**Background**

Builders of 1/10 scale radio-controlled cars need a steering servo: a unit that takes the receiver's signal, turns the steering arm to the angle asked for and holds it there. It goes into ready-to-run cars and is sold as a spare. We make small geared drives. Our finest gear hob is module 0.3, and we cannot hone bores under 3 mm.

**Goals**

- Torque at 6 V: 0.78 N m stalled and 0.26 N m lasting, on an arm of 20 mm.
- Speed: 60 degrees in 0.20 s at 6 V, unloaded.
- Pulses of 1.0 to 2.0 ms turn the arm 45 degrees to each side. With or without power, it must not turn through more than 200 degrees in all.
- A steering linkage jammed at full command must not burn out the servo.
- Mass: at most 65 g.
- Volume: 30,000 a year.

**Constraints**

- It drops into a chassis opening of 41 x 20.5 mm and is held through four 4.3 mm holes on a 48 x 10 mm pattern.
- Room: 60 mm long over all at the mounting face, 31 mm deep below that face and 18 mm high above it.
- The arm's axis stands 10 mm from the middle of the hole pattern, toward the end where the lead leaves.
- The arm fits a 25-tooth servo spline, 5.95 mm across, with an M3 screw.
- The receiver supplies 4.8 to 6.0 V and can give 1.4 A. A short circuit in the servo must not harm it.
- The lead is at least 200 mm long and ends in a three-way plug of 2.54 mm pitch for 0.64 mm square pins.
- The car runs outdoors, in splashes and dust, in air up to 40 °C.

The designer's answer:

**What the steering asks for**

At stall, a 20 mm arm pulls the link with 0.78 / 0.020 = 39 N, and lastingly with 13 N. The same 39 N pushes the output shaft sideways. The chassis opening leaves a body of about 40 x 20 mm, so width is the scarce size.

**Fitting motor and gears into 20 mm**

1. **Motor upright, at the end away from the output.** A brushed motor 17 mm across and 18 mm long is the widest that 20 mm allows with walls of 1.0 to 1.3 mm. Laid along the case, it would need a right-angle mesh, which is sensitive to axial position and which a spur hob cannot cut. Upright, all the gears are spur gears.

2. **Four meshes, 264 to 1.** The motor turns at 13,500 rpm. 51/9 x 50/10 x 35/10 x 40/15 = 264, which gives 51 rpm, or 60 degrees in 0.196 s. Three meshes would need 6.4 to 1 each. Even for a nine-tooth pinion of module 0.3, the wheel would need 58 teeth and be 17.8 mm across, and the case is 17.4 mm wide inside.

3. **Two pins for three compound gears.** Separate axes in a row would take 9 + 9 + 9 + 11 = 38 mm, and only 20 mm lies between motor and output. So gears 1 and 3 share a centre pin, and gear 2 turns on a second pin over the motor. The motor pinion stands in the way of that pin, so a hood on the deck bridges the pinion and carries the pin. Gear 2 is shaped like a hat to sit over the hood.

4. **A case in three parts.** Motor, sensor and board go in from below, and the gears from above. A middle case with a deck serves both sides, and a cover closes each. The upper cover carries the mounting tabs.

**Torque, tooth by tooth**

5. **Motor.** It must give 0.78 / (264 x 0.71) = 4.2 mN m, taking about 0.92 efficiency for each mesh. Its 4.65 ohm and 0.35 ohm of wiring, fuse and bridge pass 6 / 5 = 1.2 A, which yields just that while the winding is cold.

6. **Materials follow the tooth loads.** I take root stress as three times the force over module times face.
   - Output mesh: 0.78 / 0.008 = 98 N on 3.4 mm of shared face, about 215 MPa. That rules out plastic. The output gear is hardened stainless 420, since its spline is exposed.
   - Gear 3's wheel: 46 N on 2.15 mm, about 160 MPa, which is too much for brass under repeated blows. Gear 3 is one piece of case-hardened steel.
   - Wheel 2: 13 N on 1.5 mm, about 90 MPa. Brass C360, with a fatigue strength of about 140 MPa, carries this, and wheel 1 and the motor pinion see less. Pinions 1 and 2 are steel, pressed into the brass wheels by their own teeth.

7. **Module 0.3 for the first two meshes, 0.4 for the last two.** The small pinions have a positive profile shift against undercut, and their wheels an equal negative one, so the centre distances stay at 9 and 11 mm.

8. **Pins.** The output mesh presses gear 3 sideways with 104 N, 5.4 mm from the lower seat and 4.7 mm from the upper. That is 261 N mm. With at most 34 N mm from the other mesh, a 1.48 mm pin sees up to 930 MPa, so the pins are of 60 HRC bearing steel, held at both ends. Stalls to both sides reverse this stress, so the fatigue life must still be worked out.

**Holding the output shaft**

9. **Two 6 x 10 x 3 ball bearings, 8.6 mm apart between centres.** The lower one takes most: 39 x 5.5 / 8.6 + 104 x 7.8 / 8.6 = 119 N, against 218 N static. Plain bushes, at a friction of 0.1, would cost about 52 N mm, or 7% of the torque. The lower bearing sits inside the output gear, on a hollow post of the deck, so it adds no height. The upper one has rubber seals, since metal shields do not stop water.

10. **Stops.** A blade on the output gear meets two lugs in the cover at plus and minus 90 degrees. They touch on about 2.1 x 3.1 mm: 0.78 N m at 6.15 mm is 127 N, or 20 MPa on the nylon. At full speed the rotor's blow adds to that; its load on lugs and teeth is not yet calculated.

**Knowing and guarding the angle**

11. **The potentiometer reads the output itself.** Its shaft runs up through the post into a slot in the gear. Read from an earlier gear, backlash would become steering error. The shaft's split end has no play but slides, so the bearings take the thrust.

12. **Jams and shorts.** After 1 s without movement, the controller measures the motor's current and holds it at 0.48 A, the estimate for the lasting torque. An electronic fuse where the lead meets the board feeds all that lies behind it and limits the current to 1.3 A, within 6%. A resettable fuse that holds 0.75 A would trip only from 1.5 A, more than the 1.4 A that the receiver can give.

13. **Lead and wires.** A rubber grommet fills the lead's notch. It stands out from the case, so the servo tilts into the chassis lead first. The diagonal from above the grommet to the far bottom edge is 40.5 mm, which passes the 41 mm opening. The potentiometer's wires lie folded, so that the board can be soldered outside the case. No cable crosses a moving joint.

**Making it at 30,000 a year**

- Three case parts: injection moulded in PA6-GF30, with draft. Crush ribs take up scatter where the cover and the lower bearing must be centred.
- Output gear and gear 3: metal injection moulded, which forms blade, slot and joined teeth in one step, then drilled and hardened.
- Brass wheels, brass motor pinion and steel pinions: turned and hobbed; the wheels are broached for their pinions.
- Pin seats: turned brass, knurled.
- Grommet: compression moulded NBR. Label: die-cut PET film. Board: two-layer FR4.
- Bought: motor, potentiometer, bearings, ground pins, screws, lead and plug.

**Assembly and service**

1. Press pinions 1 and 2 into their wheels and the motor pinion onto its shaft. Press the deck seat into the middle case and push the second pin into the hood.
2. Slide gear 1 sideways under the hood and press the centre pin through it. Press on the lower bearing.
3. Put the motor in from below and screw it to the deck from above, with thread lock. Screw in the potentiometer from below.
4. Solder lead and wires to the board, seat grommet and board together, and solder the motor's tags.
5. Fit the output gear, gear 2 and gear 3, and grease them.
6. Fit the upper cover with its seats and bearing, then the bottom cover, and drive four 2 x 28 screws from below. Apply the label.

For repair, the four screws free both covers, and gear 3, gear 2 and the output gear lift out in that order. Gear 1 stays captive on its pressed pin, under the hood. A new motor means unsoldering two tags.

**Check against the brief**

- Stall torque 0.78 N m: missed at 40 °C, and to be tested at 20 °C. The calculation reaches it with almost no margin, on an assumed efficiency and a cold winding. In air of 40 °C the winding has 8% more resistance, and 6 / 5.37 = 1.12 A gives about 0.73 N m. That asks for a motor with more torque per ampere or a larger reduction, and both cost speed.
- Lasting torque 0.26 N m, and heat at 40 °C: to be tested. A plain cut of the duty to a third would pass only 0.4 A of the 0.48 A needed, and a warm winding less still, so the controller holds the current itself. That heats the motor more: 0.48² x 4.65 = 1.1 W in a cold winding, against 0.7 W at 0.4 A.
- Speed: missed. At the motor's free speed it is 0.196 s; starting and the drag of the gears add to that, more than the 0.004 s left. More speed costs torque or current, so we ask the buyer: how much longer may 60 degrees take?
- Travel: met, 180 degrees between stops of the 200 allowed, if the lugs stand the blow at full speed. The 45 degrees each way are for the firmware to set, and to be tested.
- Jammed linkage: to be tested. The fuse must let the 1.2 A of a stall pass, so the motor depends on the controller's cut to 0.48 A.
- Mass: to be tested by weighing; the estimate is 55 g.
- Volume: the processes suit it; cycle times are not worked out.
- Opening and holes: met, with a body of 40.5 x 20 mm at the tabs for 41 x 20.5 mm, and four 4.3 mm holes on 48 x 10 mm.
- Room: met, with 54.4 of 60 mm over the tabs, 28 of 31 mm below and 15.7 of 18 mm above.
- Arm axis, spline and M3 thread: met as given, 10 mm from the middle, with 25 teeth on 5.95 mm.
- Receiver current: met at stall, 1.2 of 1.4 A. Reversing at full speed would draw more for a moment, up to 12 / 5 = 2.4 A, so the controller brakes the motor to rest first; that, and running at 4.8 V, are to be tested.
- Short circuit: to be tested. The electronic fuse passes at most 1.3 x 1.06 = 1.38 A of the 1.4 A that the receiver can give, and at least 1.3 x 0.94 = 1.22 A, just over the 1.21 A of a stall with the controller. A lasting short puts up to 6 V across the fuse, and 6 x 1.3 = 7.8 W opens it by its own heat. A cold motor stalls at more than 1.2 A, but takes most of the voltage itself, so the fuse only limits it and the car goes on steering.
- Lead and plug: met, about 226 mm outside the grommet for the 200 mm asked, and three ways at 2.54 mm.
- Splashes and dust: to be tested. The output has a rubber-sealed bearing but no shaft seal, and the two case seams have no gasket. If water gets in, these must be added.

Other weak spots:

- The gear axes must lie within a position of 0.06 mm, closer than our moulding usually holds. They stand in one block of each mould, to be corrected on first samples.
- Small bores are drilled before hardening and need gauging.
- Backlash at the arm is estimated at 0.9 degrees at nominal sizes and 1.3 degrees with average play. The loop corrects the position but cannot remove the looseness.

The model that follows doesn't have the faster motor or smaller reduction that the speed asks for, nor the change that stall torque at 40 °C needs. The buyer's answer on speed holds up its release.

design.py (build123d, millimetres) builds the pieces and their assembly, and ends with product, the parts list, where each made piece names the folder of its shop programs. Its other words: bodies: what moves as one, the first standing still; joins: how the copies of a body hold; joints: a tree, each at 0 in the pose drawn; stops: copies that meet at the end of a range; couples: gears, screws, belts and cables; cables: drawn only; order: each copy with the way it comes from, and how far; show: about six seconds of the product at work; part_of: the larger machine; yearly: how many are made in a year; spec: the ratings, loads, sizes and flows of such a product; drives: what moves each axis; tools: tool points with their payload; tolerances: datums, sizes and fits that matter, by piece. Part 1 of 2:

FILE: design.py
"""Standard-size metal-gear steering servo for 1/10 scale cars: 0.78 N m at 6 V."""

from math import acos, cos, pi, radians, sin, tan

from build123d import *


# ---------------------------------------------------------------- axes
OUTPUT_X = 10
CENTRE_X = OUTPUT_X - 11  # gears 1 and 3
MOTOR_X = CENTRE_X - 9  # motor and gear 2
TRAVEL = 90  # each way, to the stops

# ---------------------------------------------------------------- case
CASE_L, CASE_W, CASE_R = 40.5, 20, 1  # at the tabs
WALL = 1.3
DRAFT = 0.5
SHUT_OFF = 5  # draft of notches and recesses
LEAD_IN = 0.3
LOWER_SEAM, UPPER_SEAM, TOP_Z = 2.8, 23, 37  # heights
EDGE_R = 0.25
INSIDE_R, CORNER_R = 0.4, 0.55
LIP_PLAY = 0.1  # a side, at the lower seam
SCREW_X, SCREW_Y = 17.8, 7.6  # case screws
SCREW_D, SCREW_L, SCREW_SEAT = 2, 28, 1.8
SCREW_CLEAR, SCREW_PILOT, SCREW_PILOT_L, COLUMN_R = 2.25, 1.65, 12.2, 2.1

# ---------------------------------------------------------------- top cover
TAB_L, TAB_W, TAB_R, TAB_Z, TAB_T = 54.4, 19.3, 1.3, 28, 2.5  # height and thickness
MOUNT_L, MOUNT_W, MOUNT_D = 48, 10, 4.3  # standard servo mounting pattern
GUSSET_T, GUSSET_H, GUSSET_ROOT, GUSSET_END, GUSSET_R = 1.2, 2, 19.75, 26.4, 0.3
PLATFORM_R, PLATFORM_H, STRIP_H, RELIEF_SLOPE, RELIEF_R = 9.85, 1.8, 0.8, 19, 0.15
RAMP_FOOT, RAMP_TOP, RAMP_R = 1, 2.1, 2.2
STRIP_END, STRIP_BACK, STRIP_NECK = -20, 8.85, 3.2
BLEND_FRONT, BLEND_BACK = 222, 108  # degrees round the platform at which the strip's edges leave it
STRIP_FRONT = [(STRIP_END, 4.5), (-11, 2.95), (-4.4, 0.25), (0, -2.95)]
TONGUE_END, TONGUE_BACK, TONGUE_FRONT, TONGUE_BLEND = 20.1, 1.9, -5.8, 0.3
NOTCH_W = 2.2
NOTCHES = [(-9.4, 6.4, 4.1), (-5.4, 6.4, 3.7)]  # x, end of the back notch, end of the front notch
BOSS_STEPS = [(12.7, TOP_Z + 2.3), (11.4, TOP_Z + 2.9)]  # diameter, top
BOSS_TOP = BOSS_STEPS[-1][1]
PAD_H, PAD_R, PAD_SLOPE = 0.5, 0.8, 20
PAD = [(-19.95, -9.25), (-4.1, -9.25), (-4.1, -0.4), (-19.95, 2.85)]
LABEL = [(-19.1, -8.4), (-4.9, -8.4), (-4.9, -2.5), (-19.1, 0.6)]
LABEL_R, LABEL_T, LABEL_GAP, LABEL_Z = 0.6, 0.2, 0.1, TOP_Z + 0.2
CEILING = TOP_Z - WALL
SHAFT_HOLE = 6.3
BEARING_PRESS = 0.06  # on the diameter; the output gear's hub also keeps the bearing in
CHANNEL_IN, CHANNEL_OUT = 6.3, 8.1  # radii of the ring cored out under the platform
LUG_T, LUG_SLOPE, LUG_FOOT, LUG_IN, LUG_CLEAR = 1.8, 27, 32, 5.2, 0.4  # stop lugs, thin where they meet the wall

# ---------------------------------------------------------------- middle case and bottom cover
DECK_UNDER, DECK_TOP = 22, 23.7
ROOM_INSET = 1.2  # of the motor room, at its mouth
SPIGOT_TOP, SPIGOT_T, SPIGOT_PLAY, SPIGOT_GAP = 25, 0.9, 0.12, 17.6  # the rim round the deck is broken where gear 1 slides in
CRUSH_R, CRUSH_BITE = 0.6, 0.04  # ribs that give way to the scatter of a moulded fit
SPIGOT_RIB_X, SPIGOT_RIB_Y = 12.5, 3.2
HOOD_SLOPE, PILOT_PLAY, BUSH_PLAY, BOARD_PLAY = 3, 0.04, 0.1, 0.15
HOOD_D, HOOD_MOUTH, HOOD_ROOF, HOOD_SHOULDER, HOOD_TOP = 6.3, 0.8, 25.7, 26.8, 29.5
THRUST_D, THRUST_H = 3.2, 0.2
POST_D, POST_FLAT, POST_BORE, POST_PLAY, POST_CRUSH_RIBS = 6.8, 2.98, 3.2, 0.08, 12
RIB_T, POST_RIB_H, POST_RIB_END = 0.9, 3, 6.5
LEDGE_X, LEDGE_Y = (-2.6, 5.5), 6.7
LIP_T, LIP_H, LIP_END, LIP_LEAD = 0.8, 0.9, 2.8, 0.25  # the lips end LIP_END short of the screws
CORNER_PAD_R, BOARD_RIB_L = 3.2, 2
FOOT_R = 0.5
EXIT_W, EXIT_H, EXIT_R = 6.2, 3, 0.8  # notch for the grommet

# ---------------------------------------------------------------- gears
PRESSURE_ANGLE = 20
BACKLASH = {0.3: 0.06, 0.4: 0.05}  # by module; with the play on the pins, under 1 degree at the output
# module, teeth, profile shift
MOTOR_PINION, WHEEL_1 = (0.3, 9, 0.4), (0.3, 51, -0.4)  # module 0.3 is the finest hob
PINION_1, WHEEL_2 = (0.3, 10, 0.4), (0.3, 50, -0.4)
PINION_2, WHEEL_3 = (0.4, 10, 0.4), (0.4, 35, -0.4)
PINION_3, OUTPUT_WHEEL = (0.4, 15, 0.2), (0.4, 40, -0.2)
FACE_1, FACE_2, FACE_3, OUTPUT_FACE = 1, 1.5, 2.2, 4
MOTOR_PINION_L, PINION_1_L, PINION_2_L, GEAR_3_L = 2, 3.6, 4.3, 6.2
STUB_1, STUB_2 = 3.3, 4.4  # the teeth are turned down to these where they stand in their wheels
SOCKET_1, SOCKET_2 = 2.6, 3.4  # drilled in the wheels before broaching
HAT_D, HAT_BORE, HAT_H, HAT_WEB = 9.4, 7, 5.4, 1.5  # hub of wheel 2, over the hood
SOCKET_PRESS = 0.03  # interference on the diameter
BREAK = 0.1  # chamfer on the ends of teeth
PIN_D, CENTRE_PIN_L, HOOD_PIN_L = 1.48, 13.6, 8.8  # hardened and ground; the running play comes off the pin
PIN_BORE, PIN_GRIP, PIN_LEAD = 1.5, 1.45, 0.2  # the bores that a pin slips through, the one that grips the centre pin's foot, and their lead-in
SEAT_D, SEAT_PRESS, SEAT_BOSS = 3, 0.03, 5.2  # the brass seats are knurled outside, and drawn plain
SEAT_L, SEAT_PROUD = 2.1, 0.4  # in the cover; with no flange, so that wheel 3 passes beside the one over gear 2
DECK_SEAT_L, DECK_SEAT_DEPTH, SEAT_FLANGE_D, SEAT_FLANGE_T = 1.9, 1.6, 4, 0.3
FLOAT, END_FLOAT = 0.05, 0.3  # under each gear as it stands, and of each stack in all
CENTRE_BAND = 0.06  # position of each axis from the centre pin's: centre distances are within 0.03
HEIGHT_BAND, LENGTH_BAND = 0.05, 0.03  # plus or minus, on the moulded and on the turned sizes that set the end float
DECK_SEAT_Z = DECK_TOP + SEAT_FLANGE_T
GEAR_1_Z = DECK_SEAT_Z + FLOAT
GEAR_2_Z = HOOD_TOP + FLOAT
GEAR_3_Z = GEAR_1_Z + PINION_1_L + FLOAT
UPPER_SEAT_Z = DECK_SEAT_Z + PINION_1_L + GEAR_3_L + END_FLOAT
CENTRE_PIN_Z = DECK_SEAT_Z - DECK_SEAT_DEPTH
HOOD_PIN_Z = CENTRE_PIN_Z + CENTRE_PIN_L - HOOD_PIN_L

# ---------------------------------------------------------------- output
SPLINE_TEETH, SPLINE_D, SPLINE_ROOT, SPLINE_L, SPLINE_TOP = 25, 5.95, 5.2, 4.5, BOSS_TOP + 3.8  # 25T servo spline
SPLINE_LAND, SPLINE_GAP, SPLINE_CHAMFER = 0.24, 0.12, 0.15
ARM_THREAD, ARM_THREAD_L, ARM_DRILL, ARM_DRILL_L = 3, 6, 2.5, 8  # M3 for the arm's screw
OUTPUT_Z, OUTPUT_FLOAT = 27.1, 0.2
HUB_D = 6.8
BEARING = (6, 10, 3)  # two MR106, 218 N static, for 120 N at stall: bore, outside, width
RING_T, RING_RELIEF, SLIP = 0.6, 0.2, 0.01
POST_TOP = OUTPUT_Z + BEARING[2] - 2 * FLOAT
STOP_T, STOP_R, STOP_TOP = 2, 7.2, 35.1  # the blade on the output gear that meets the cover's lugs face to face
SLOT_W, SLOT_L, SLOT_R, SLOT_TOP = 1.5, 3.4, 0.2, 6  # for the potentiometer's tang

# ---------------------------------------------------------------- motor, potentiometer and board
MOTOR_D, MOTOR_L, MOTOR_BOSS_D, MOTOR_BOSS_H = 17, 18, 4.5, 1
MOTOR_SHAFT_D, MOTOR_SHAFT_L, MOTOR_PINION_BORE = 1.5, 3.4, 1.45
KNURL_RIDGES, KNURL_D, KNURL_ROOT = 12, 1.54, 1.38  # straight knurl on the shaft's end
MOTOR_FRONT, MOTOR_BACK, ARMATURE_D, ARMATURE_L, AIR_GAP = 3, 1.5, 11.5, 9, 0.3
MOTOR_SCREW_D, MOTOR_SCREW_L, MOTOR_SCREW_Y, SMALL_CLEAR = 1.6, 4, 5.5, 1.8
TAG_Y, TAG_W, TAG_T, TAG_L, TAG_HOLE = 5.4, 1, 0.3, 1.9, 1.3
POT_W, POT_H, POT_Z, POT_BUSH_D, POT_BUSH_H, POT_SHAFT_D = 9.5, 4.5, 17.3, 4, 3, 3
EAR_Y, EAR_D, EAR_T = 6.6, 3.4, 1
POT_SCREW_D, POT_SCREW_L, POT_PILOT, POT_PILOT_L = 1.6, 5, 1.25, 4.6
TANG_T, TANG_Z, TANG_TOP = SLOT_W + 0.06, 29.7, 32.5
TANG_SLIT, TANG_SLIT_L = 0.4, 5  # the tang's halves spring against the slot: it has no play, and slides at about 1.5 N
TERMINAL_X, TERMINAL_PITCH, TERMINAL_L = 4, 2.5, 2
BOARD_T, BOARD_W, BOARD_LEFT, BOARD_RIGHT, BOARD_NOTCH_R, BOARD_MOTOR_HOLE = 1, 15.4, -17.7, 17.2, 2.4, 5
LEAD_PAD_X, LEAD_PAD_PITCH, LEAD_HOLE = 15, 2, 0.8
POT_PAD_X, POT_PAD_Y, POT_PAD_PITCH, POT_HOLE = 10.6, -4, 1.8, 0.7

# ---------------------------------------------------------------- lead
CORE_D, POT_WIRE_D = 1.2, 0.7  # 26 and 30 AWG
LOOP_R, LOOP_X = 2.2, 1.7  # the potentiometer's wires lie folded, 34 long, so that the board is soldered outside the case
LEAD_Z = LOWER_SEAM + BOARD_T + CORE_D / 2 + FLOAT
GROMMET_LIP, GROMMET_FLANGE, GROMMET_NOSE, GROMMET_SQUEEZE = 0.5, 1, 3, 0.2  # squeeze a side: 14 to 21%
LEAD_WEB = 0.7  # where the cores join
NOSE_R, NOSE_TAPER = 1.3, 10
LEAD_RUN = [  # straights (length, 0) and bends (radius, turn)
    (3.1, 0), (10, 60), (2.4, 0), (12, -30), (38, 0), (9, -90), (9, -90), (17, 0), (11, -30), (19, 0),
    (6, 90), (6, 90), (34, 0), (8, -90), (8, -90), (18, 0)]
LEAD_DROP = [LEAD_Z, LEAD_Z, 2.8, 1.4]
PLUG_L, PLUG_W, PLUG_H, PLUG_PITCH, PLUG_KEY = 14, 7.8, 2.6, 2.54, 0.7  # three-way receiver plug
CONTACT_W, CONTACT_L, RECEIVER_PIN = 1.6, 11, 0.64

UP = (Align.CENTER, Align.CENTER, Align.MIN)
DOWN = (Align.CENTER, Align.CENTER, Align.MAX)
OUTPUT_AXIS, MOTOR_AXIS = (Axis((x, 0, 0), (0, 0, 1)) for x in (OUTPUT_X, MOTOR_X))
SCREW_PLACES = [(sx * SCREW_X, sy * SCREW_Y) for sx in (-1, 1) for sy in (-1, 1)]
MOTOR_SCREW_PLACES = [(MOTOR_X, side * MOTOR_SCREW_Y) for side in (-1, 1)]
EAR_PLACES = [(OUTPUT_X, side * EAR_Y) for side in (-1, 1)]
TAG_PLACES = [(MOTOR_X, side * TAG_Y) for side in (1, -1)]
LEAD_PADS = [(LEAD_PAD_X, k * LEAD_PAD_PITCH) for k in (1, 0, -1)]  # ground, plus, signal
POT_PADS = [(POT_PAD_X, POT_PAD_Y + k * POT_PAD_PITCH) for k in (1, 0, -1)]  # 3.3 V, wiper, ground


def polar(radius, degrees):
    return radius * cos(radians(degrees)), radius * sin(radians(degrees))


def lean(height, degrees=DRAFT):
    return height * tan(radians(degrees))


def level(z):
    return Plane.XY.offset(z)


UPPER_INSET = lean(TAB_Z - UPPER_SEAM)
LOWER_INSET = UPPER_INSET + lean(UPPER_SEAM - LOWER_SEAM)
END_FACE = CASE_L / 2 - LOWER_INSET


# ================================================================ sketches that several pieces share
def case_outline(inset):
    with BuildSketch() as outline:
        RectangleRounded(CASE_L - 2 * inset, CASE_W - 2 * inset, CASE_R - inset)
    return outline.sketch


def corners(radius):
    """The four corners of the case, each rounded about its screw."""
    side = 8
    with BuildSketch() as lobes:
        with GridLocations(2 * (SCREW_X - radius) + side, 2 * (SCREW_Y - radius) + side, 2, 2):
            RectangleRounded(side, side, radius)
    return lobes.sketch


def room_outline(inset, column, corner=0):
    """The inside of the case, between its walls and screw columns."""
    with BuildSketch() as outline:
        Rectangle(CASE_L - 2 * inset, CASE_W - 2 * inset)
        add(corners(column), mode=Mode.SUBTRACT)
        if corner:
            fillet(outline.vertices().filter_by(lambda v: abs(v.X) > SCREW_X + corner or abs(v.Y) > SCREW_Y + corner), corner)
    return outline.sketch


def room_sections(mouth, far_end, inset, column, corner=0):
    """Two sections of the inside, narrowing by the draft, to loft between."""
    less = lean(abs(far_end - mouth))
    return [level(mouth) * room_outline(inset, column, corner), level(far_end) * room_outline(inset + less, column + less, corner)]


def room(mouth, ceiling, inset):
    """The inside of the top cover or the middle case, with its corners rounded."""
    with BuildPart() as inside:
        loft(room_sections(mouth, ceiling, inset, COLUMN_R, CORNER_R))
        fillet(inside.edges().group_by(Axis.Z)[-1], INSIDE_R)
    return inside.part


def rounded_polygon(points, radius, grow=0):
    with BuildSketch() as shape:
        Polygon(*points, align=None)
        fillet(shape.vertices(), radius)
        if grow:
            offset(amount=grow)
    return shape.sketch


def tip_d(gear):
    module, teeth, shift = gear
    return module * (teeth + 2 + 2 * shift)


def root_d(gear):
    module, teeth, shift = gear
    return module * (teeth - 2.5 + 2 * shift)


def thinning(gear):
    """The backlash comes off the wheel of each pair; pinions keep their full teeth."""
    return BACKLASH[gear[0]] if gear[2] < 0 else 0


def half_tooth(gear, radius, tighter):
    """Half the angle that an involute tooth spans at this radius, in degrees."""
    module, teeth, shift = gear
    angle, pitch_r = radians(PRESSURE_ANGLE), module * teeth / 2
    here = acos(min(1, pitch_r * cos(angle) / radius))
    thickness = module * (pi / 2 + 2 * shift * tan(angle)) - thinning(gear) - tighter
    return (thickness / (2 * pitch_r) + tan(angle) - angle - tan(here) + here) * 180 / pi


def toothed(gear, root, tip, tighter=0):
    """Involute teeth between two diameters, the first on +x."""
    module, teeth, _ = gear
    step = 360 / teeth
    foot = max(root / 2, module * teeth / 2 * cos(radians(PRESSURE_ANGLE)))
    flank = [(r, half_tooth(gear, r, tighter)) for r in (foot, (foot + tip / 2) / 2, tip / 2)]
    at_foot, at_tip = flank[0][1], flank[-1][1]
    with BuildSketch() as outline:
        with BuildLine():
            for middle in (k * step for k in range(teeth)):
                for side in (-1, 1):
                    ThreePointArc(*[polar(r, middle + side * half) for r, half in flank])
                    if foot > root / 2:
                        Line(polar(root / 2, middle + side * at_foot), polar(foot, middle + side * at_foot))
                ThreePointArc(*[polar(tip / 2, middle + a) for a in (-at_tip, 0, at_tip)])
                ThreePointArc(*[polar(root / 2, middle + a) for a in (at_foot, step / 2, step - at_foot)])
        make_face()
    return outline.sketch


def teeth_of(gear):
    """What the hob leaves of a blank; the blank's own diameter makes the tips."""
    return toothed(gear, root_d(gear), tip_d(gear) + 0.02)


def socket(pinion, drill, stub):
    """The hole in a wheel that the pinion's shortened teeth are pressed into."""
    return toothed(pinion, drill, stub - SOCKET_PRESS, SOCKET_PRESS)


def half_section(points):
    """Radius and height of a turned piece, ready to revolve about z."""
    with BuildSketch(Plane.XZ) as section:
        Polygon(*points, align=None)
    return section.sketch


# ================================================================ case
def relief_outline():
    """The foot of the platform, with its tongue and the strip that runs from it."""
    def rim(degrees):
        x, y = polar(PLATFORM_R, degrees)
        return OUTPUT_X + x, y

    def rim_at(y):
        return OUTPUT_X + (PLATFORM_R**2 - y**2) ** 0.5, y

    with BuildSketch() as outline:
        with BuildLine():
            edge = Line(*STRIP_FRONT[:2])
            front = ThreePointArc(rim(BLEND_FRONT), rim(270), rim_at(TONGUE_FRONT))
            Spline(*STRIP_FRONT[1:], front @ 0, tangents=(edge % 1, front % 0))
            Polyline(rim_at(TONGUE_FRONT), (TONGUE_END, TONGUE_FRONT), (TONGUE_END, TONGUE_BACK), rim_at(TONGUE_BACK))
            back = ThreePointArc(rim_at(TONGUE_BACK), rim(60), rim(BLEND_BACK))
            Spline(back @ 1, (STRIP_NECK, STRIP_BACK), tangents=(back % 1, (-1, 0)))
            Polyline((STRIP_NECK, STRIP_BACK), (STRIP_END, STRIP_BACK), STRIP_FRONT[0])
        make_face()
        fillet([outline.vertices().sort_by_distance((*rim_at(y), 0))[0] for y in (TONGUE_BACK, TONGUE_FRONT)], TONGUE_BLEND)
    return outline.sketch


def make_top_cover():
    platform_top, strip_top, tab_top = TOP_Z + PLATFORM_H, TOP_Z + STRIP_H, TAB_Z + TAB_T
    _, outside, width = BEARING
    with BuildPart() as relief:
        extrude(level(TOP_Z) * relief_outline(), PLATFORM_H, taper=RELIEF_SLOPE)
        with BuildSketch(Plane.XZ) as ramp:
            Polygon((-CASE_L, strip_top), (RAMP_FOOT, strip_top), (2 * RAMP_TOP - RAMP_FOOT, 2 * platform_top - strip_top), (-CASE_L, 2 * platform_top - strip_top), align=None)
            fillet(ramp.vertices().sort_by_distance((RAMP_FOOT, strip_top, 0))[0], RAMP_R)
        extrude(amount=CASE_W, both=True, mode=Mode.SUBTRACT)
        extrude(level(TOP_Z) * relief_outline(), -2 * EDGE_R)
        with BuildSketch(level(TOP_Z)):
            for x, back, front in NOTCHES:
                with Locations((x, back + CASE_W / 4), (x, front - CASE_W / 4)):
                    SlotOverall(CASE_W / 2, NOTCH_W, rotation=90)
        extrude(amount=PLATFORM_H, taper=-SHUT_OFF, mode=Mode.SUBTRACT)
        upper = relief.edges().filter_by(lambda edge: edge.bounding_box().min.Z > strip_top - FLOAT)
        fillet(upper - upper.filter_by(Axis.Y).filter_by_position(Axis.X, RAMP_FOOT - RAMP_R, RAMP_TOP + FLOAT), RELIEF_R)  # the ramp's ridge stays crisp

    with BuildPart() as pad:
        extrude(level(TOP_Z) * rounded_polygon(PAD, PAD_R), PAD_H, taper=PAD_SLOPE)
        fillet(pad.edges().group_by(Axis.Z)[-1], EDGE_R)

    with BuildPart() as gussets:
        with BuildSketch(Plane.XZ):
            Polygon((-GUSSET_END, TAB_Z), (GUSSET_END, TAB_Z), (GUSSET_END, tab_top), (GUSSET_ROOT, tab_top + GUSSET_H),
                    (-GUSSET_ROOT, tab_top + GUSSET_H), (-GUSSET_END, tab_top), align=None)
        extrude(amount=GUSSET_T / 2, both=True)
        fillet([edge for edge in gussets.edges().filter_by(Axis.Y, reverse=True) if edge.center().Z > tab_top], GUSSET_R)

    with BuildPart() as cover:
        # shell, widest at the tabs' undersides, where the mould parts
        extrude(level(TAB_Z) * case_outline(0), TOP_Z - TAB_Z, taper=DRAFT)
        fillet(cover.edges().group_by(Axis.Z)[-1], EDGE_R)
        extrude(level(TAB_Z) * case_outline(0), UPPER_SEAM - TAB_Z, taper=DRAFT)
        add(relief.part)

        # mounting tabs and their gussets
        with BuildSketch(level(TAB_Z)):
            RectangleRounded(TAB_L, TAB_W, TAB_R)
        extrude(amount=TAB_T, taper=DRAFT)
        add(gussets.part)
        with Locations(level(TAB_Z)), GridLocations(MOUNT_L, MOUNT_W, 2, 2):
            Cone(MOUNT_D / 2, MOUNT_D / 2 + lean(TAB_T), TAB_T, align=UP, mode=Mode.SUBTRACT)

        # stepped bearing boss, label pad and label recess
        for diameter, top in BOSS_STEPS:
            with Locations((OUTPUT_X, 0, platform_top)):
                Cone(diameter / 2, diameter / 2 - lean(top - platform_top, SHUT_OFF), top - platform_top, align=UP)
            fillet(cover.edges().group_by(Axis.Z)[-1], EDGE_R)
        add(pad.part)
        extrude(level(LABEL_Z) * rounded_polygon(LABEL, LABEL_R, LABEL_GAP), PAD_H, mode=Mode.SUBTRACT)

        # gear room, and the wedge-shaped lugs that the output gear's blade meets, clear of the bearing and of wheel 3
        add(room(UPPER_SEAM, CEILING, WALL), mode=Mode.SUBTRACT)
        lug_out = (CASE_W - WALL) / 2
        with BuildSketch(level(CEILING)) as lugs:
            with Locations((OUTPUT_X - STOP_T / 2, 0)):
                Polygon((0, lug_out), (-LUG_T, lug_out), (-LUG_T - lean(lug_out, LUG_SLOPE), 0), (-LUG_T, -lug_out), (0, -lug_out), align=None)
            with Locations((OUTPUT_X, 0)):
                Circle(LUG_IN, mode=Mode.SUBTRACT)
            with Locations((CENTRE_X, 0)):
                Circle(tip_d(WHEEL_3) / 2 + LUG_CLEAR, mode=Mode.SUBTRACT)
        extrude(amount=LUG_FOOT - CEILING, taper=DRAFT)

        # ring cored out under the platform, broken at the lugs
        with BuildSketch(level(CEILING)):
            with Locations((OUTPUT_X, 0)):
                Circle(CHANNEL_OUT)
                Circle(CHANNEL_IN, mode=Mode.SUBTRACT)
            add(lugs.sketch_local, mode=Mode.SUBTRACT)
        extrude(amount=PLATFORM_H, taper=SHUT_OFF, mode=Mode.SUBTRACT)

        # MR106 seat, with a shoulder for the outer ring only
        seat, relief_r = (outside - BEARING_PRESS) / 2, outside / 2 - RING_T
        shoulder = CEILING + width
        pocket = half_section([
            (0, CEILING), (seat + LEAD_IN / 2, CEILING), (seat, CEILING + LEAD_IN), (seat, shoulder), (relief_r, shoulder),
            (relief_r, shoulder + RING_RELIEF), (SHAFT_HOLE / 2, shoulder + RING_RELIEF), (SHAFT_HOLE / 2, BOSS_TOP), (0, BOSS_TOP)])
        revolve(Pos(OUTPUT_X) * pocket, OUTPUT_AXIS, mode=Mode.SUBTRACT)

        # bosses for the pin seats, and pilot holes for the case screws
        boss_foot = UPPER_SEAT_Z + SEAT_PROUD
        with Locations((CENTRE_X, 0, boss_foot), (MOTOR_X, 0, boss_foot)):
            Cone(SEAT_BOSS / 2, SEAT_BOSS / 2 + lean(CEILING - boss_foot, 2 * SHUT_OFF), CEILING - boss_foot, align=UP)
            Cylinder((SEAT_D - SEAT_PRESS) / 2, SEAT_L - SEAT_PROUD, align=UP, mode=Mode.SUBTRACT)
        with Locations([(x, y, UPPER_SEAM) for x, y in SCREW_PLACES]):
            Cone(SCREW_PILOT / 2, SCREW_PILOT / 2 - lean(SCREW_PILOT_L), SCREW_PILOT_L, align=UP, mode=Mode.SUBTRACT)
            Cone(SCREW_CLEAR / 2, SCREW_PILOT / 2, 2 * LEAD_IN, align=UP, mode=Mode.SUBTRACT)
    return cover.part


def notch_section(grow=0, under=0):
    """The grommet's notch, seen along x."""
    half, foot, top = EXIT_W / 2 + grow, LOWER_SEAM - under, LOWER_SEAM + EXIT_H + grow
    narrow = half - lean(top - foot, SHUT_OFF)
    with BuildSketch() as section:
        Polygon((-half, foot), (half, foot), (narrow, top), (-narrow, top), align=None)
        fillet(section.vertices().group_by(Axis.Y)[-1], EXIT_R + grow)
    return section.sketch


def hood_radius(z):
    """The hood narrows from the motor's pilot hole upward, so that the mould's halves shut on a slope."""
    return (MOTOR_BOSS_D + PILOT_PLAY) / 2 - lean(z - DECK_TOP, HOOD_SLOPE)


def hood_bore():
    pilot = hood_radius(DECK_TOP)
    with BuildPart() as bore:
        revolve(Pos(MOTOR_X) * half_section([
            (0, DECK_UNDER), (pilot + LEAD_IN, DECK_UNDER), (pilot, DECK_UNDER + LEAD_IN), (pilot, DECK_TOP),
            (hood_radius(HOOD_ROOF), HOOD_ROOF), (0, HOOD_ROOF)]), MOTOR_AXIS)
    return bore.part


def crush_rib(height):
    """Stands with its crest on the z axis and its body toward -x, and leads in at its top."""
    with BuildPart() as rib:
        with Locations((-CRUSH_R, 0)):
            Cone(CRUSH_R, CRUSH_R - lean(height), height, align=UP)
        chamfer(rib.edges().group_by(Axis.Z)[-1], LEAD_IN)
    return rib.part


def make_middle_case():
    board_top = LOWER_SEAM + BOARD_T + BOARD_PLAY
    with BuildPart() as case:
        # shell, narrowing toward the foot, so that the servo tilts into a chassis opening of 41 x 20.5
        extrude(level(UPPER_SEAM) * case_outline(UPPER_INSET), LOWER_SEAM - UPPER_SEAM, taper=DRAFT)

        # the deck and its rim stand up as the top cover's spigot; eight crush ribs centre the cover before the pins meet their seats
        spigot_inset, spigot_column = WALL + SPIGOT_PLAY, COLUMN_R + 2 * SPIGOT_PLAY
        loft(room_sections(UPPER_SEAM, SPIGOT_TOP, spigot_inset, spigot_column, CORNER_R))
        chamfer(case.edges().group_by(Axis.Z)[-1], LEAD_IN)
        crest_x, crest_y = (size / 2 - WALL + CRUSH_BITE for size in (CASE_L, CASE_W))
        for turn, crest, spread in ((0, crest_x, SPIGOT_RIB_Y), (90, crest_y, SPIGOT_RIB_X)):
            with Locations(level(UPPER_SEAM)), PolarLocations(crest, 2, turn), GridLocations(0, 2 * spread, 1, 2):
                add(crush_rib(SPIGOT_TOP - UPPER_SEAM - BREAK))
        loft(room_sections(SPIGOT_TOP, DECK_TOP, spigot_inset + SPIGOT_T, spigot_column + SPIGOT_T), mode=Mode.SUBTRACT)
        with BuildSketch(level(DECK_TOP)), Locations((CENTRE_X, 0)):
            Rectangle(SPIGOT_GAP, CASE_W)
        extrude(amount=SPIGOT_TOP - DECK_TOP, taper=-SHUT_OFF, mode=Mode.SUBTRACT)

        add(room(LOWER_SEAM, DECK_UNDER, ROOM_INSET), mode=Mode.SUBTRACT)
        with Locations([(x, y, LOWER_SEAM) for x, y in SCREW_PLACES]):
            Cone(SCREW_CLEAR / 2 + lean(UPPER_SEAM - LOWER_SEAM), SCREW_CLEAR / 2, UPPER_SEAM - LOWER_SEAM, align=UP, mode=Mode.SUBTRACT)
        extrude(Plane.YZ.offset(END_FACE - 2 * WALL) * notch_section(), 3 * WALL, mode=Mode.SUBTRACT)

        # ribs that stiffen the side walls and end as ledges over the board
        grow = lean(DECK_UNDER - board_top)
        rib_in, rib_out = LEDGE_Y - grow, CASE_W / 2 - WALL / 2
        with BuildSketch(level(DECK_UNDER)):
            with Locations([(x, side * (rib_in + rib_out) / 2) for x in LEDGE_X for side in (-1, 1)]):
                Rectangle(RIB_T + 2 * grow, rib_out - rib_in)
        extrude(amount=board_top - DECK_UNDER, taper=DRAFT)

        # bosses for the potentiometer's ears
        with BuildSketch(level(DECK_UNDER)):
            with Locations(EAR_PLACES):
                Circle(EAR_D / 2)
            with Locations([(OUTPUT_X, side * (EAR_Y + rib_out) / 2) for side in (-1, 1)]):
                Rectangle(WALL, rib_out - EAR_Y)
        extrude(amount=POT_Z + EAR_T - DECK_UNDER, taper=DRAFT)

        # hood over the motor pinion: open toward gear 1, with the second pin on its roof
        with Locations((MOTOR_X, 0, DECK_TOP)):
            Cone(HOOD_D / 2, HOOD_D / 2 - lean(HOOD_SHOULDER - DECK_TOP, HOOD_SLOPE / 2), HOOD_SHOULDER - DECK_TOP, align=UP)
        with Locations((MOTOR_X + HOOD_MOUTH, 0, DECK_TOP)):
            Box(HOOD_D, HOOD_D + 1, HOOD_SHOULDER - DECK_TOP, align=(Align.MIN, Align.CENTER, Align.MIN), mode=Mode.SUBTRACT)
        with Locations((MOTOR_X, 0, HOOD_ROOF)):
            Cone(hood_radius(HOOD_ROOF), hood_radius(HOOD_TOP - THRUST_H), HOOD_TOP - THRUST_H - HOOD_ROOF, align=UP)
        with Locations((MOTOR_X, 0, HOOD_TOP)):
            Cylinder(THRUST_D / 2, THRUST_H, align=DOWN)
        add(hood_bore(), mode=Mode.SUBTRACT)
        with Locations((MOTOR_X, 0, HOOD_PIN_Z)):
            Cylinder(PIN_D / 2, HOOD_TOP - HOOD_PIN_Z, align=UP, mode=Mode.SUBTRACT)  # a push fit
        with Locations((MOTOR_X, 0, HOOD_TOP)):
            Cone(PIN_D / 2, PIN_D / 2 + PIN_LEAD, PIN_LEAD, align=DOWN, mode=Mode.SUBTRACT)

        # hollow post, flat where gear 1 passes and ribbed on the other sides; the lower bearing is pressed over its crush ribs
        with BuildSketch(level(OUTPUT_Z)), Locations((OUTPUT_X, 0)):
            Circle(POST_D / 2)
            with Locations((-POST_FLAT, 0)):
                Rectangle(POST_D, POST_D, align=(Align.MAX, Align.CENTER), mode=Mode.SUBTRACT)
        extrude(amount=DECK_TOP - OUTPUT_Z, taper=-DRAFT)
        with Locations((OUTPUT_X, 0, OUTPUT_Z)):
            Cylinder((BEARING[0] - POST_PLAY) / 2, POST_TOP - OUTPUT_Z, align=UP)
        chamfer(case.edges().group_by(Axis.Z)[-1], LEAD_IN)
        with Locations((OUTPUT_X, 0, OUTPUT_Z)), PolarLocations(BEARING[0] / 2 + CRUSH_BITE, POST_CRUSH_RIBS, 180 / POST_CRUSH_RIBS):
            add(crush_rib(POST_TOP - OUTPUT_Z - BREAK))
        with BuildSketch(level(DECK_TOP)):
            with Locations((OUTPUT_X, 0)), PolarLocations(POST_RIB_END / 2, 3, -90, 270):
                Rectangle(POST_RIB_END, RIB_T)
        extrude(amount=POST_RIB_H, taper=2 * DRAFT)
        bush, bush_top = (POT_BUSH_D + BUSH_PLAY) / 2, POT_Z + POT_H + POT_BUSH_H + LEAD_IN
        passage = half_section([
            (0, DECK_UNDER), (bush + LEAD_IN, DECK_UNDER), (bush, DECK_UNDER + LEAD_IN), (bush, bush_top),
            (POST_BORE / 2 + lean(POST_TOP - bush_top), bush_top), (POST_BORE / 2, POST_TOP), (0, POST_TOP)])
        revolve(Pos(OUTPUT_X) * passage, OUTPUT_AXIS, mode=Mode.SUBTRACT)

        # holes for the centre pin's seat and the small screws
        with Locations((CENTRE_X, 0, DECK_UNDER)):
            Cylinder((SEAT_D - SEAT_PRESS) / 2, DECK_TOP - DECK_UNDER, align=UP, mode=Mode.SUBTRACT)
        with Locations([(x, y, DECK_UNDER) for x, y in MOTOR_SCREW_PLACES]):
            Cylinder(SMALL_CLEAR / 2, DECK_TOP - DECK_UNDER, align=UP, mode=Mode.SUBTRACT)
        with Locations([(x, y, POT_Z + EAR_T) for x, y in EAR_PLACES]):
            Cylinder(POT_PILOT / 2, POT_PILOT_L, align=UP, mode=Mode.SUBTRACT)
    return case.part


def make_bottom_cover():
    lip_inset = ROOM_INSET + LIP_PLAY
    with BuildPart() as cover:
        extrude(level(LOWER_SEAM) * case_outline(LOWER_INSET), -LOWER_SEAM, taper=2 * DRAFT)
        fillet(cover.edges().group_by(Axis.Z)[0], FOOT_R)

        # lips that enter the middle case between its columns; the grommet lies at the fourth side
        with BuildSketch(level(LOWER_SEAM)):
            with GridLocations(0, CASE_W - 2 * lip_inset - LIP_T, 1, 2):
                Rectangle(2 * (SCREW_X - LIP_END), LIP_T)
            with Locations((lip_inset + LIP_T / 2 - CASE_L / 2, 0)):
                Rectangle(LIP_T, 2 * (SCREW_Y - LIP_END))
        extrude(amount=LIP_H, taper=2 * DRAFT)
        chamfer(cover.edges().group_by(Axis.Z)[-1], LIP_LEAD)

        # room for the solder joints; the board lies on the corners and on four ribs
        loft(room_sections(LOWER_SEAM, WALL, lip_inset + LIP_T, CORNER_PAD_R), mode=Mode.SUBTRACT)
        with BuildSketch(level(WALL)):
            with Locations([(x, side * (LEDGE_Y + BOARD_RIB_L / 2)) for x in LEDGE_X for side in (-1, 1)]):
                Rectangle(RIB_T, BOARD_RIB_L)
        extrude(amount=LOWER_SEAM - WALL, taper=DRAFT)

        # the screw heads lie sunk in the corners
        extrude(level(SCREW_SEAT) * corners(COLUMN_R), -SCREW_SEAT, taper=-SHUT_OFF, mode=Mode.SUBTRACT)
        with Locations(SCREW_PLACES):
            Cylinder(SCREW_CLEAR / 2, LOWER_SEAM, align=UP, mode=Mode.SUBTRACT)
    return cover.part


def make_label():
    with BuildPart() as label:
        extrude(rounded_polygon(LABEL, LABEL_R), LABEL_T)
    return label.part


def lead_section():
    """The three joined cores, seen along x."""
    with BuildSketch() as section:
        with Locations((0, LEAD_Z)):
            Rectangle(2 * CORE_D, LEAD_WEB)
            with GridLocations(CORE_D, 0, 3, 1):
                Circle(CORE_D / 2)
    return section.sketch


def make_grommet():
    inner, outer = CASE_L / 2 - ROOM_INSET - FLOAT, END_FACE + FLOAT
    with BuildPart() as grommet:
        extrude(Plane.YZ.offset(inner) * notch_section(GROMMET_SQUEEZE, under=GROMMET_SQUEEZE), outer - inner)
        extrude(Plane.YZ.offset(inner) * notch_section(GROMMET_LIP), -GROMMET_FLANGE)
        with BuildSketch(Plane.YZ.offset(outer)):
            with Locations((0, LOWER_SEAM + EXIT_H / 2)):
                RectangleRounded(EXIT_W + 2 * GROMMET_LIP, EXIT_H + 2 * GROMMET_LIP, NOSE_R)
        extrude(amount=GROMMET_NOSE, taper=NOSE_TAPER)
        extrude(Plane.YZ.offset(inner - GROMMET_FLANGE) * lead_section(), CASE_W, mode=Mode.SUBTRACT)
    return grommet.part


# ================================================================ gears
def disc_profile(gear, face):
    tip = tip_d(gear) / 2
    return [(tip - BREAK, 0), (tip, BREAK), (tip, face - BREAK), (tip - BREAK, face)]


def pinion_profile(gear, length, stub, stub_length):
    """From the end that is pressed into the wheel, up to the shoulder and over the teeth."""
    tip = tip_d(gear) / 2
    return [(stub / 2 - LEAD_IN / 2, 0), (stub / 2, LEAD_IN), (stub / 2, stub_length), (tip, stub_length), (tip, length - BREAK), (tip - BREAK, length)]


MOTOR_PINION_PROFILE = disc_profile(MOTOR_PINION, MOTOR_PINION_L)
PINION_1_PROFILE = pinion_profile(PINION_1, PINION_1_L, STUB_1, FACE_1)
PINION_2_PROFILE = pinion_profile(PINION_2, PINION_2_L, STUB_2, HAT_WEB)
WHEEL_1_PROFILE = disc_profile(WHEEL_1, FACE_1)
WHEEL_2_PROFILE = disc_profile(WHEEL_2, FACE_2) + [(HAT_D / 2, FACE_2), (HAT_D / 2, HAT_H - LEAD_IN), (HAT_D / 2 - LEAD_IN, HAT_H)]
SEAT_PROFILE = [(SEAT_D / 2, 0), (SEAT_D / 2, SEAT_L - LEAD_IN), (SEAT_D / 2 - LEAD_IN / 2, SEAT_L)]
DECK_SEAT_PROFILE = [
    (SEAT_FLANGE_D / 2, 0), (SEAT_FLANGE_D / 2, SEAT_FLANGE_T), (SEAT_D / 2, SEAT_FLANGE_T),
    (SEAT_D / 2, DECK_SEAT_L - LEAD_IN), (SEAT_D / 2 - LEAD_IN / 2, DECK_SEAT_L)]


def blank(profile):
    return half_section([(0, 0), *profile, (0, profile[-1][1])])


def pinion(gear, profile, bore):
    length = profile[-1][1]
    with BuildPart() as part:
        revolve(blank(profile), Axis.Z)
        extrude(teeth_of(gear), length, mode=Mode.INTERSECT)
        with Locations(Plane.YX):
            CounterSinkHole(bore / 2, bore / 2 + BREAK, length, 90)
    return part.part


def wheel(gear, profile, hole, mouth, mouth_d):
    """mouth: the face that the pinion enters, countersunk to lead it in."""
    length = profile[-1][1]
    with BuildPart() as part:
        revolve(blank(profile), Axis.Z)
        extrude(teeth_of(gear), length, mode=Mode.INTERSECT)
        extrude(hole, length, mode=Mode.SUBTRACT)
        with Locations(mouth):
            Cone(0, mouth_d / 2, mouth_d / 2, align=DOWN, mode=Mode.SUBTRACT)
    return part.part


def make_motor_pinion():
    return pinion(MOTOR_PINION, MOTOR_PINION_PROFILE, MOTOR_PINION_BORE)


def make_pinion_1():
    return pinion(PINION_1, PINION_1_PROFILE, PIN_BORE)


def make_pinion_2():
    return pinion(PINION_2, PINION_2_PROFILE, PIN_BORE)


def make_wheel_1():
    return wheel(WHEEL_1, WHEEL_1_PROFILE, socket(PINION_1, SOCKET_1, STUB_1), Plane.YX, STUB_1 + BREAK)


def make_wheel_2():
    with BuildPart() as hat:
        add(wheel(WHEEL_2, WHEEL_2_PROFILE, socket(PINION_2, SOCKET_2, STUB_2), level(HAT_H), STUB_2 + BREAK))
        Cylinder(HAT_BORE / 2, HAT_H - HAT_WEB, align=UP, mode=Mode.SUBTRACT)
    return hat.part


def make_gear_3():
    """Wheel and pinion in one piece of hardened steel, standing on the wheel."""
    with BuildPart() as gear:
        extrude(toothed(WHEEL_3, root_d(WHEEL_3), tip_d(WHEEL_3)), FACE_3)
        extrude(toothed(PINION_3, root_d(PINION_3), tip_d(PINION_3)), GEAR_3_L)
        with Locations(level(GEAR_3_L)):
            CounterSinkHole(PIN_BORE / 2, PIN_BORE / 2 + PIN_LEAD, GEAR_3_L, 90)
    return gear.part


def brass_seat(profile, bore, depth):
    with BuildPart() as seat:
        revolve(blank(profile), Axis.Z)
        with Locations(Plane.YX):
            CounterSinkHole(bore / 2, bore / 2 + PIN_LEAD, depth, 90)
    return seat.part


def make_pin_seat():
    return brass_seat(SEAT_PROFILE, PIN_BORE, SEAT_L)


def make_deck_seat():
    return brass_seat(DECK_SEAT_PROFILE, PIN_GRIP, DECK_SEAT_DEPTH)


# ================================================================ output gear
JOURNAL_D, RECESS_D = BEARING[0] - SLIP, BEARING[1] + SLIP  # both bearings stay in the case, and the gear slides in them
SHOULDER_H = CEILING - OUTPUT_FLOAT - OUTPUT_Z
OUTPUT_H = SPLINE_TOP - OUTPUT_Z
SPLINE_H = OUTPUT_H - SPLINE_L


def spline_outline():
    step = 360 / SPLINE_TEETH
    land, gap = (width / diameter * 180 / pi for width, diameter in ((SPLINE_LAND, SPLINE_D), (SPLINE_GAP, SPLINE_ROOT)))
    tooth = [(SPLINE_ROOT, gap - step / 2), (SPLINE_D, -land), (SPLINE_D, land), (SPLINE_ROOT, step / 2 - gap)]
    with BuildSketch() as outline:
        Polygon(*[polar(diameter / 2, k * step + angle) for k in range(SPLINE_TEETH) for diameter, angle in tooth], align=None)
    return outline.sketch


def make_output_gear():
    _, outside, width = BEARING
    with BuildPart() as gear:
        extrude(toothed(OUTPUT_WHEEL, root_d(OUTPUT_WHEEL), tip_d(OUTPUT_WHEEL)), OUTPUT_FACE)
        revolve(half_section([
            (0, OUTPUT_FACE), (HUB_D / 2 + lean(SHOULDER_H - OUTPUT_FACE), OUTPUT_FACE), (HUB_D / 2, SHOULDER_H),
            (JOURNAL_D / 2, SHOULDER_H), (JOURNAL_D / 2, SPLINE_H), (0, SPLINE_H)]), Axis.Z)
        extrude(level(SPLINE_H) * spline_outline(), SPLINE_L, taper=DRAFT)
        crown = SPLINE_D / 2 - lean(SPLINE_L) - SPLINE_CHAMFER
        revolve(half_section([(crown, OUTPUT_H), (crown + 1, OUTPUT_H - 1), (crown + 1, OUTPUT_H)]), Axis.Z, mode=Mode.SUBTRACT)

        # stop blade, drafted like the lugs that it meets
        with BuildSketch(level(OUTPUT_FACE)):
            Rectangle(STOP_T + 2 * lean(CEILING - OUTPUT_Z - OUTPUT_FACE), STOP_R, align=(Align.CENTER, Align.MAX))
        extrude(amount=STOP_TOP - OUTPUT_Z - OUTPUT_FACE, taper=DRAFT)

        # MR106 seat, with a shoulder for the outer ring only, and the slot for the tang, with its lead-in
        seat, relief_r = RECESS_D / 2, outside / 2 - RING_T
        revolve(half_section([
            (0, 0), (seat + LEAD_IN, 0), (seat, LEAD_IN), (seat, width), (relief_r, width),
            (relief_r, width + RING_RELIEF), (0, width + RING_RELIEF)]), Axis.Z, mode=Mode.SUBTRACT)
        with BuildSketch() as slot:
            RectangleRounded(SLOT_W, SLOT_L, SLOT_R)
        extrude(amount=SLOT_TOP, mode=Mode.SUBTRACT)
        extrude(level(width + RING_RELIEF + LEAD_IN) * slot.sketch, -LEAD_IN, taper=-45, mode=Mode.SUBTRACT)

        with Locations((0, 0, OUTPUT_H)):
            CounterSinkHole(ARM_THREAD / 2, ARM_THREAD / 2 + BREAK, ARM_THREAD_L, 90)
            Cylinder(ARM_DRILL / 2, ARM_DRILL_L, align=DOWN, mode=Mode.SUBTRACT)
    return gear.part


# ================================================================ board
def board_outline():
    with BuildSketch() as outline:
        with Locations(((BOARD_LEFT + BOARD_RIGHT) / 2, 0)):
            Rectangle(BOARD_RIGHT - BOARD_LEFT, BOARD_W)
        with Locations(SCREW_PLACES):
            Circle(BOARD_NOTCH_R, mode=Mode.SUBTRACT)
        with Locations((MOTOR_X, 0)):
            Circle(BOARD_MOTOR_HOLE / 2, mode=Mode.SUBTRACT)
    return outline.sketch


def make_control_board():
    with BuildPart() as board:
        extrude(board_outline(), BOARD_T)
        for places, diameter in ((TAG_PLACES, TAG_HOLE), (LEAD_PADS, LEAD_HOLE), (POT_PADS, POT_HOLE)):
            with Locations(places):
                Hole(diameter / 2)
    return board.part


# ================================================================ bought parts
def make_motor_stator():
    """Can, magnets and end cap; the front face is z = 0."""
    with BuildPart() as can:
        Cylinder(MOTOR_D / 2, MOTOR_L, align=DOWN)
        fillet(can.edges().group_by(Axis.Z)[-1], 0.6)
        with Locations((0, 0, MOTOR_BOSS_H)):
            Cylinder(MOTOR_BOSS_D / 2, MOTOR_L + 2 * MOTOR_BOSS_H, align=DOWN)
            Cylinder(MOTOR_SHAFT_D / 2 + 0.02, MOTOR_L + MOTOR_BOSS_H, align=DOWN, mode=Mode.SUBTRACT)
        with Locations((0, 0, -MOTOR_FRONT)):
            Cylinder(ARMATURE_D / 2 + AIR_GAP, MOTOR_L - MOTOR_FRONT - MOTOR_BACK, align=DOWN, mode=Mode.SUBTRACT)
        with GridLocations(0, 2 * MOTOR_SCREW_Y, 1, 2):
            Cylinder(MOTOR_SCREW_D / 2, MOTOR_FRONT + 0.2, align=DOWN, mode=Mode.SUBTRACT)
        with Locations(level(-MOTOR_L)), GridLocations(0, 2 * TAG_Y, 1, 2):
            Box(TAG_W, TAG_T, TAG_L, align=DOWN)
    return can.part


def make_motor_rotor():
    """Shaft with a knurled end, three-pole armature and commutator."""
    with BuildPart() as rotor:
        with Locations((0, 0, -MOTOR_FRONT - 1)):
            Cylinder(ARMATURE_D / 2, ARMATURE_L, align=DOWN)
            with PolarLocations(ARMATURE_D / 2, 3):
                Box(ARMATURE_D / 2, 1.2, ARMATURE_L, align=DOWN, mode=Mode.SUBTRACT)
        with Locations((0, 0, -MOTOR_FRONT - FLOAT)):
            Cylinder(MOTOR_SHAFT_D, MOTOR_L - MOTOR_FRONT - MOTOR_BACK - 2 * FLOAT, align=DOWN)
        with Locations((0, 0, MOTOR_SHAFT_L)):
            Cylinder(MOTOR_SHAFT_D / 2, MOTOR_SHAFT_L + MOTOR_L - 0.2, align=DOWN)
            Cylinder(KNURL_D / 2, MOTOR_PINION_L, align=DOWN)
        chamfer(rotor.edges().group_by(Axis.Z)[-1], 0.15)
        with BuildSketch(level(MOTOR_SHAFT_L)):
            with PolarLocations(KNURL_ROOT / 2, KNURL_RIDGES):
                Rectangle(KNURL_ROOT / 4, KNURL_ROOT / 4, rotation=-45, align=(Align.MIN, Align.MIN))
        extrude(amount=-MOTOR_PINION_L, mode=Mode.SUBTRACT)
    return rotor.part


def make_potentiometer_body():
    with BuildPart() as body:
        with BuildSketch():
            RectangleRounded(POT_W, POT_W, 0.8)
        extrude(amount=POT_H)
        with BuildSketch():
            SlotCenterToCenter(2 * EAR_Y, EAR_D, rotation=90)
            with GridLocations(0, 2 * EAR_Y, 1, 2):
                Circle(SMALL_CLEAR / 2, mode=Mode.SUBTRACT)
        extrude(amount=EAR_T)
        Cylinder(POT_BUSH_D / 2, POT_H + POT_BUSH_H, align=UP)
        with Locations(level(EAR_T)):
            Cylinder(POT_SHAFT_D / 2 + 0.02, POT_H + POT_BUSH_H, align=UP, mode=Mode.SUBTRACT)
            Cylinder(POT_W / 2 - 1, POT_H - 2 * EAR_T, align=UP, mode=Mode.SUBTRACT)
        with Locations((TERMINAL_X, 0)), GridLocations(0, TERMINAL_PITCH, 1, 3):
            Box(TAG_T, TAG_W, TERMINAL_L, align=DOWN)
    return body.part


def make_potentiometer_shaft():
    """Wiper disc and shaft, with two flats and a slit at its end."""
    with BuildPart() as shaft:
        with Locations(level(EAR_T + 2 * FLOAT)):
            Cylinder(POT_W / 2 - 1.3, POT_H - 2 * EAR_T - 4 * FLOAT, align=UP)
            Cylinder(POT_SHAFT_D / 2, TANG_TOP - POT_Z - EAR_T - 2 * FLOAT, align=UP)
        with Locations(level(TANG_Z - POT_Z)), GridLocations(0, TANG_T + POT_SHAFT_D, 1, 2):
            Box(POT_W, POT_SHAFT_D, POT_H, align=UP, mode=Mode.SUBTRACT)
        chamfer(shaft.edges().group_by(Axis.Z)[-1], LEAD_IN)
        with Locations(level(TANG_TOP - POT_Z)):
            Box(POT_W, TANG_SLIT, TANG_SLIT_L, align=DOWN, mode=Mode.SUBTRACT)
    return shaft.part

def make_bearing_ring(outer):
    """One ring of a shielded or sealed ball bearing."""
    # the balls and shields or seals are drawn as part of the outer ring
    bore, outside, width = BEARING
    race = bore / 2 + RING_T * 0.75
    with BuildPart() as ring:
        if outer:
            Cylinder(outside / 2, width, align=UP)
            Cylinder(race + 0.02, width, align=UP, mode=Mode.SUBTRACT)
            with Locations(level(0), level(width)):
                Cylinder(outside / 2 - RING_T, 2 * BREAK, mode=Mode.SUBTRACT)
        else:
            Cylinder(race, width, align=UP)
            Cylinder(bore / 2, width, align=UP, mode=Mode.SUBTRACT)
    return ring.part


def make_dowel(diameter, length):
    with BuildPart() as dowel:
        Cylinder(diameter / 2, length, align=UP)
        chamfer(dowel.edges().filter_by(GeomType.CIRCLE), diameter / 10)
    return dowel.part


def make_screw(diameter, length, head_d, head_h, point):
    """Pan head with a cross recess."""
    with BuildPart() as screw:
        revolve(half_section([
            (0, -length), (diameter / 2 - min(point, 0.4 * diameter), -length), (diameter / 2, point - length),
            (diameter / 2, 0), (head_d / 2, 0), (head_d / 2, head_h), (0, head_h)]), Axis.Z)
        fillet(screw.edges().group_by(Axis.Z)[-1], head_h / 2)
        with BuildSketch(level(head_h)):
            Rectangle(head_d / 2, diameter / 4)
            Rectangle(diameter / 4, head_d / 2)
        extrude(amount=-0.6 * head_h, mode=Mode.SUBTRACT)
    return screw.part


def make_plug_housing():
    """The wires enter at x = 0; two chamfers key it in the receiver."""
    with BuildPart() as plug:
        Box(PLUG_L, PLUG_W, PLUG_H, align=(Align.MIN, Align.CENTER, Align.MIN))
        chamfer(plug.edges().filter_by(Axis.X).group_by(Axis.Z)[0], PLUG_KEY)
        with Locations(level(PLUG_H / 2)), GridLocations(0, PLUG_PITCH, 1, 3):
            Box(PLUG_L - 1, CONTACT_W, CONTACT_W, align=(Align.MIN, Align.CENTER, Align.CENTER), mode=Mode.SUBTRACT)
            Box(PLUG_L, 1, 1, align=(Align.MIN, Align.CENTER, Align.CENTER), mode=Mode.SUBTRACT)
        with Locations((PLUG_L / 2, 0, PLUG_H)), GridLocations(0, PLUG_PITCH, 1, 3):
            Box(3, CONTACT_W - 0.2, PLUG_H / 2, align=DOWN, mode=Mode.SUBTRACT)
    return plug.part


def make_plug_contact():
    """Crimp socket for a 0.64 square receiver pin, with the barb that latches in the housing's window."""
    with BuildPart() as contact:
        with Locations((PLUG_L - 1, 0, PLUG_H / 2)):
            Box(CONTACT_L, CONTACT_W, CONTACT_W, align=(Align.MAX, Align.CENTER, Align.CENTER))
            Box(CONTACT_L / 2, RECEIVER_PIN, RECEIVER_PIN, align=(Align.MAX, Align.CENTER, Align.CENTER), mode=Mode.SUBTRACT)
        back = (PLUG_H + CONTACT_W) / 2
        with BuildSketch(Plane.XZ):
            Polygon((PLUG_L / 2 - 1.45, back), (PLUG_L / 2 + 1, back), (PLUG_L / 2 - 1.45, back + 0.35), align=None)
        extrude(amount=0.4, both=True)
    return contact.part


# ================================================================ wiring
def lead_way():
    """The middle of the lead, from the grommet's nose to the plug: x, y and heading."""
    x, y, heading = END_FACE + GROMMET_NOSE, 0, 0
    way = [(x, y, heading)]
    for size, turn in LEAD_RUN:
        dx, dy = polar(2 * size * sin(radians(abs(turn) / 2)) if turn else size, heading + turn / 2)
        x, y, heading = x + dx, y + dy, heading + turn
        way.append((x, y, heading))
    return way


PLUG_X, PLUG_Y, PLUG_HEADING = lead_way()[-1]


def lead_core(side, pad, finish):
    """One core of the three-core lead, from its pad through the grommet to its contact."""
    def beside(x, y, heading, spacing, z):
        dx, dy = polar(side * spacing, heading + 90)
        return ["case", [x + dx, y + dy, z], [*polar(1, heading), 0]]

    way = lead_way()[:-1]
    heights = LEAD_DROP + [CORE_D / 2] * (len(way) - len(LEAD_DROP))
    dx, dy = polar(PLUG_L - 1 - CONTACT_L, PLUG_HEADING)
    return {"d": CORE_D, "finish": finish, "through": [
        ["case", [*pad, LOWER_SEAM + BOARD_T + 0.3], [1, -0.3 * side, 0.3]],
        beside(CASE_L / 2 - ROOM_INSET - GROMMET_FLANGE, 0, 0, CORE_D, LEAD_Z),
        *[beside(*place, CORE_D, z) for place, z in zip(way, heights)],
        beside(PLUG_X, PLUG_Y, PLUG_HEADING, PLUG_PITCH, PLUG_H / 2),
        beside(PLUG_X + dx, PLUG_Y + dy, PLUG_HEADING, PLUG_PITCH, PLUG_H / 2)]}


def pot_wire(side, pad, finish):
    """From its terminal toward the motor, round, and back to its pad."""
    x, y, z = OUTPUT_X + TERMINAL_X, side * TERMINAL_PITCH, POT_Z - TERMINAL_L
    pad_x, pad_y = pad
    down, out, back = [0, 0, -1], [-1, 0, 0], [1, 0, 0]
    return {"d": POT_WIRE_D, "finish": finish, "through": [["case", *point] for point in (
        ([x, y, z], down), ([x - LOOP_R, y, z - LOOP_R], out), ([LOOP_X, pad_y, z - LOOP_R], out),
        ([LOOP_X - LOOP_R, pad_y, z - 2 * LOOP_R], down), ([LOOP_X, pad_y, z - 3 * LOOP_R], back),
        ([pad_x - LOOP_R, pad_y, z - 3 * LOOP_R], back), ([*pad, z - 4 * LOOP_R], down), ([*pad, LOWER_SEAM + BOARD_T], down))]}


if __name__ == "__main__":
    pin_seat, contact = make_pin_seat(), make_plug_contact()
    case_screw = make_screw(SCREW_D, SCREW_L, 3.8, 1.66, 1.6)
    pot_screw = make_screw(POT_SCREW_D, POT_SCREW_L, 3, 1.33, 1.28)
    motor_screw = make_screw(MOTOR_SCREW_D, MOTOR_SCREW_L, 3.2, 1.3, 0.19)
    outer_ring, inner_ring = make_bearing_ring(outer=True), make_bearing_ring(outer=False)
    flipped, turned_over, half_turn = (180, 0, 0), (0, 180, 0), (0, 0, 180)
    mesh_2 = (0, 0, 180 / PINION_2[1])  # a gap faces wheel 3
    plug = Location((PLUG_X, PLUG_Y, 0), (0, 0, PLUG_HEADING))
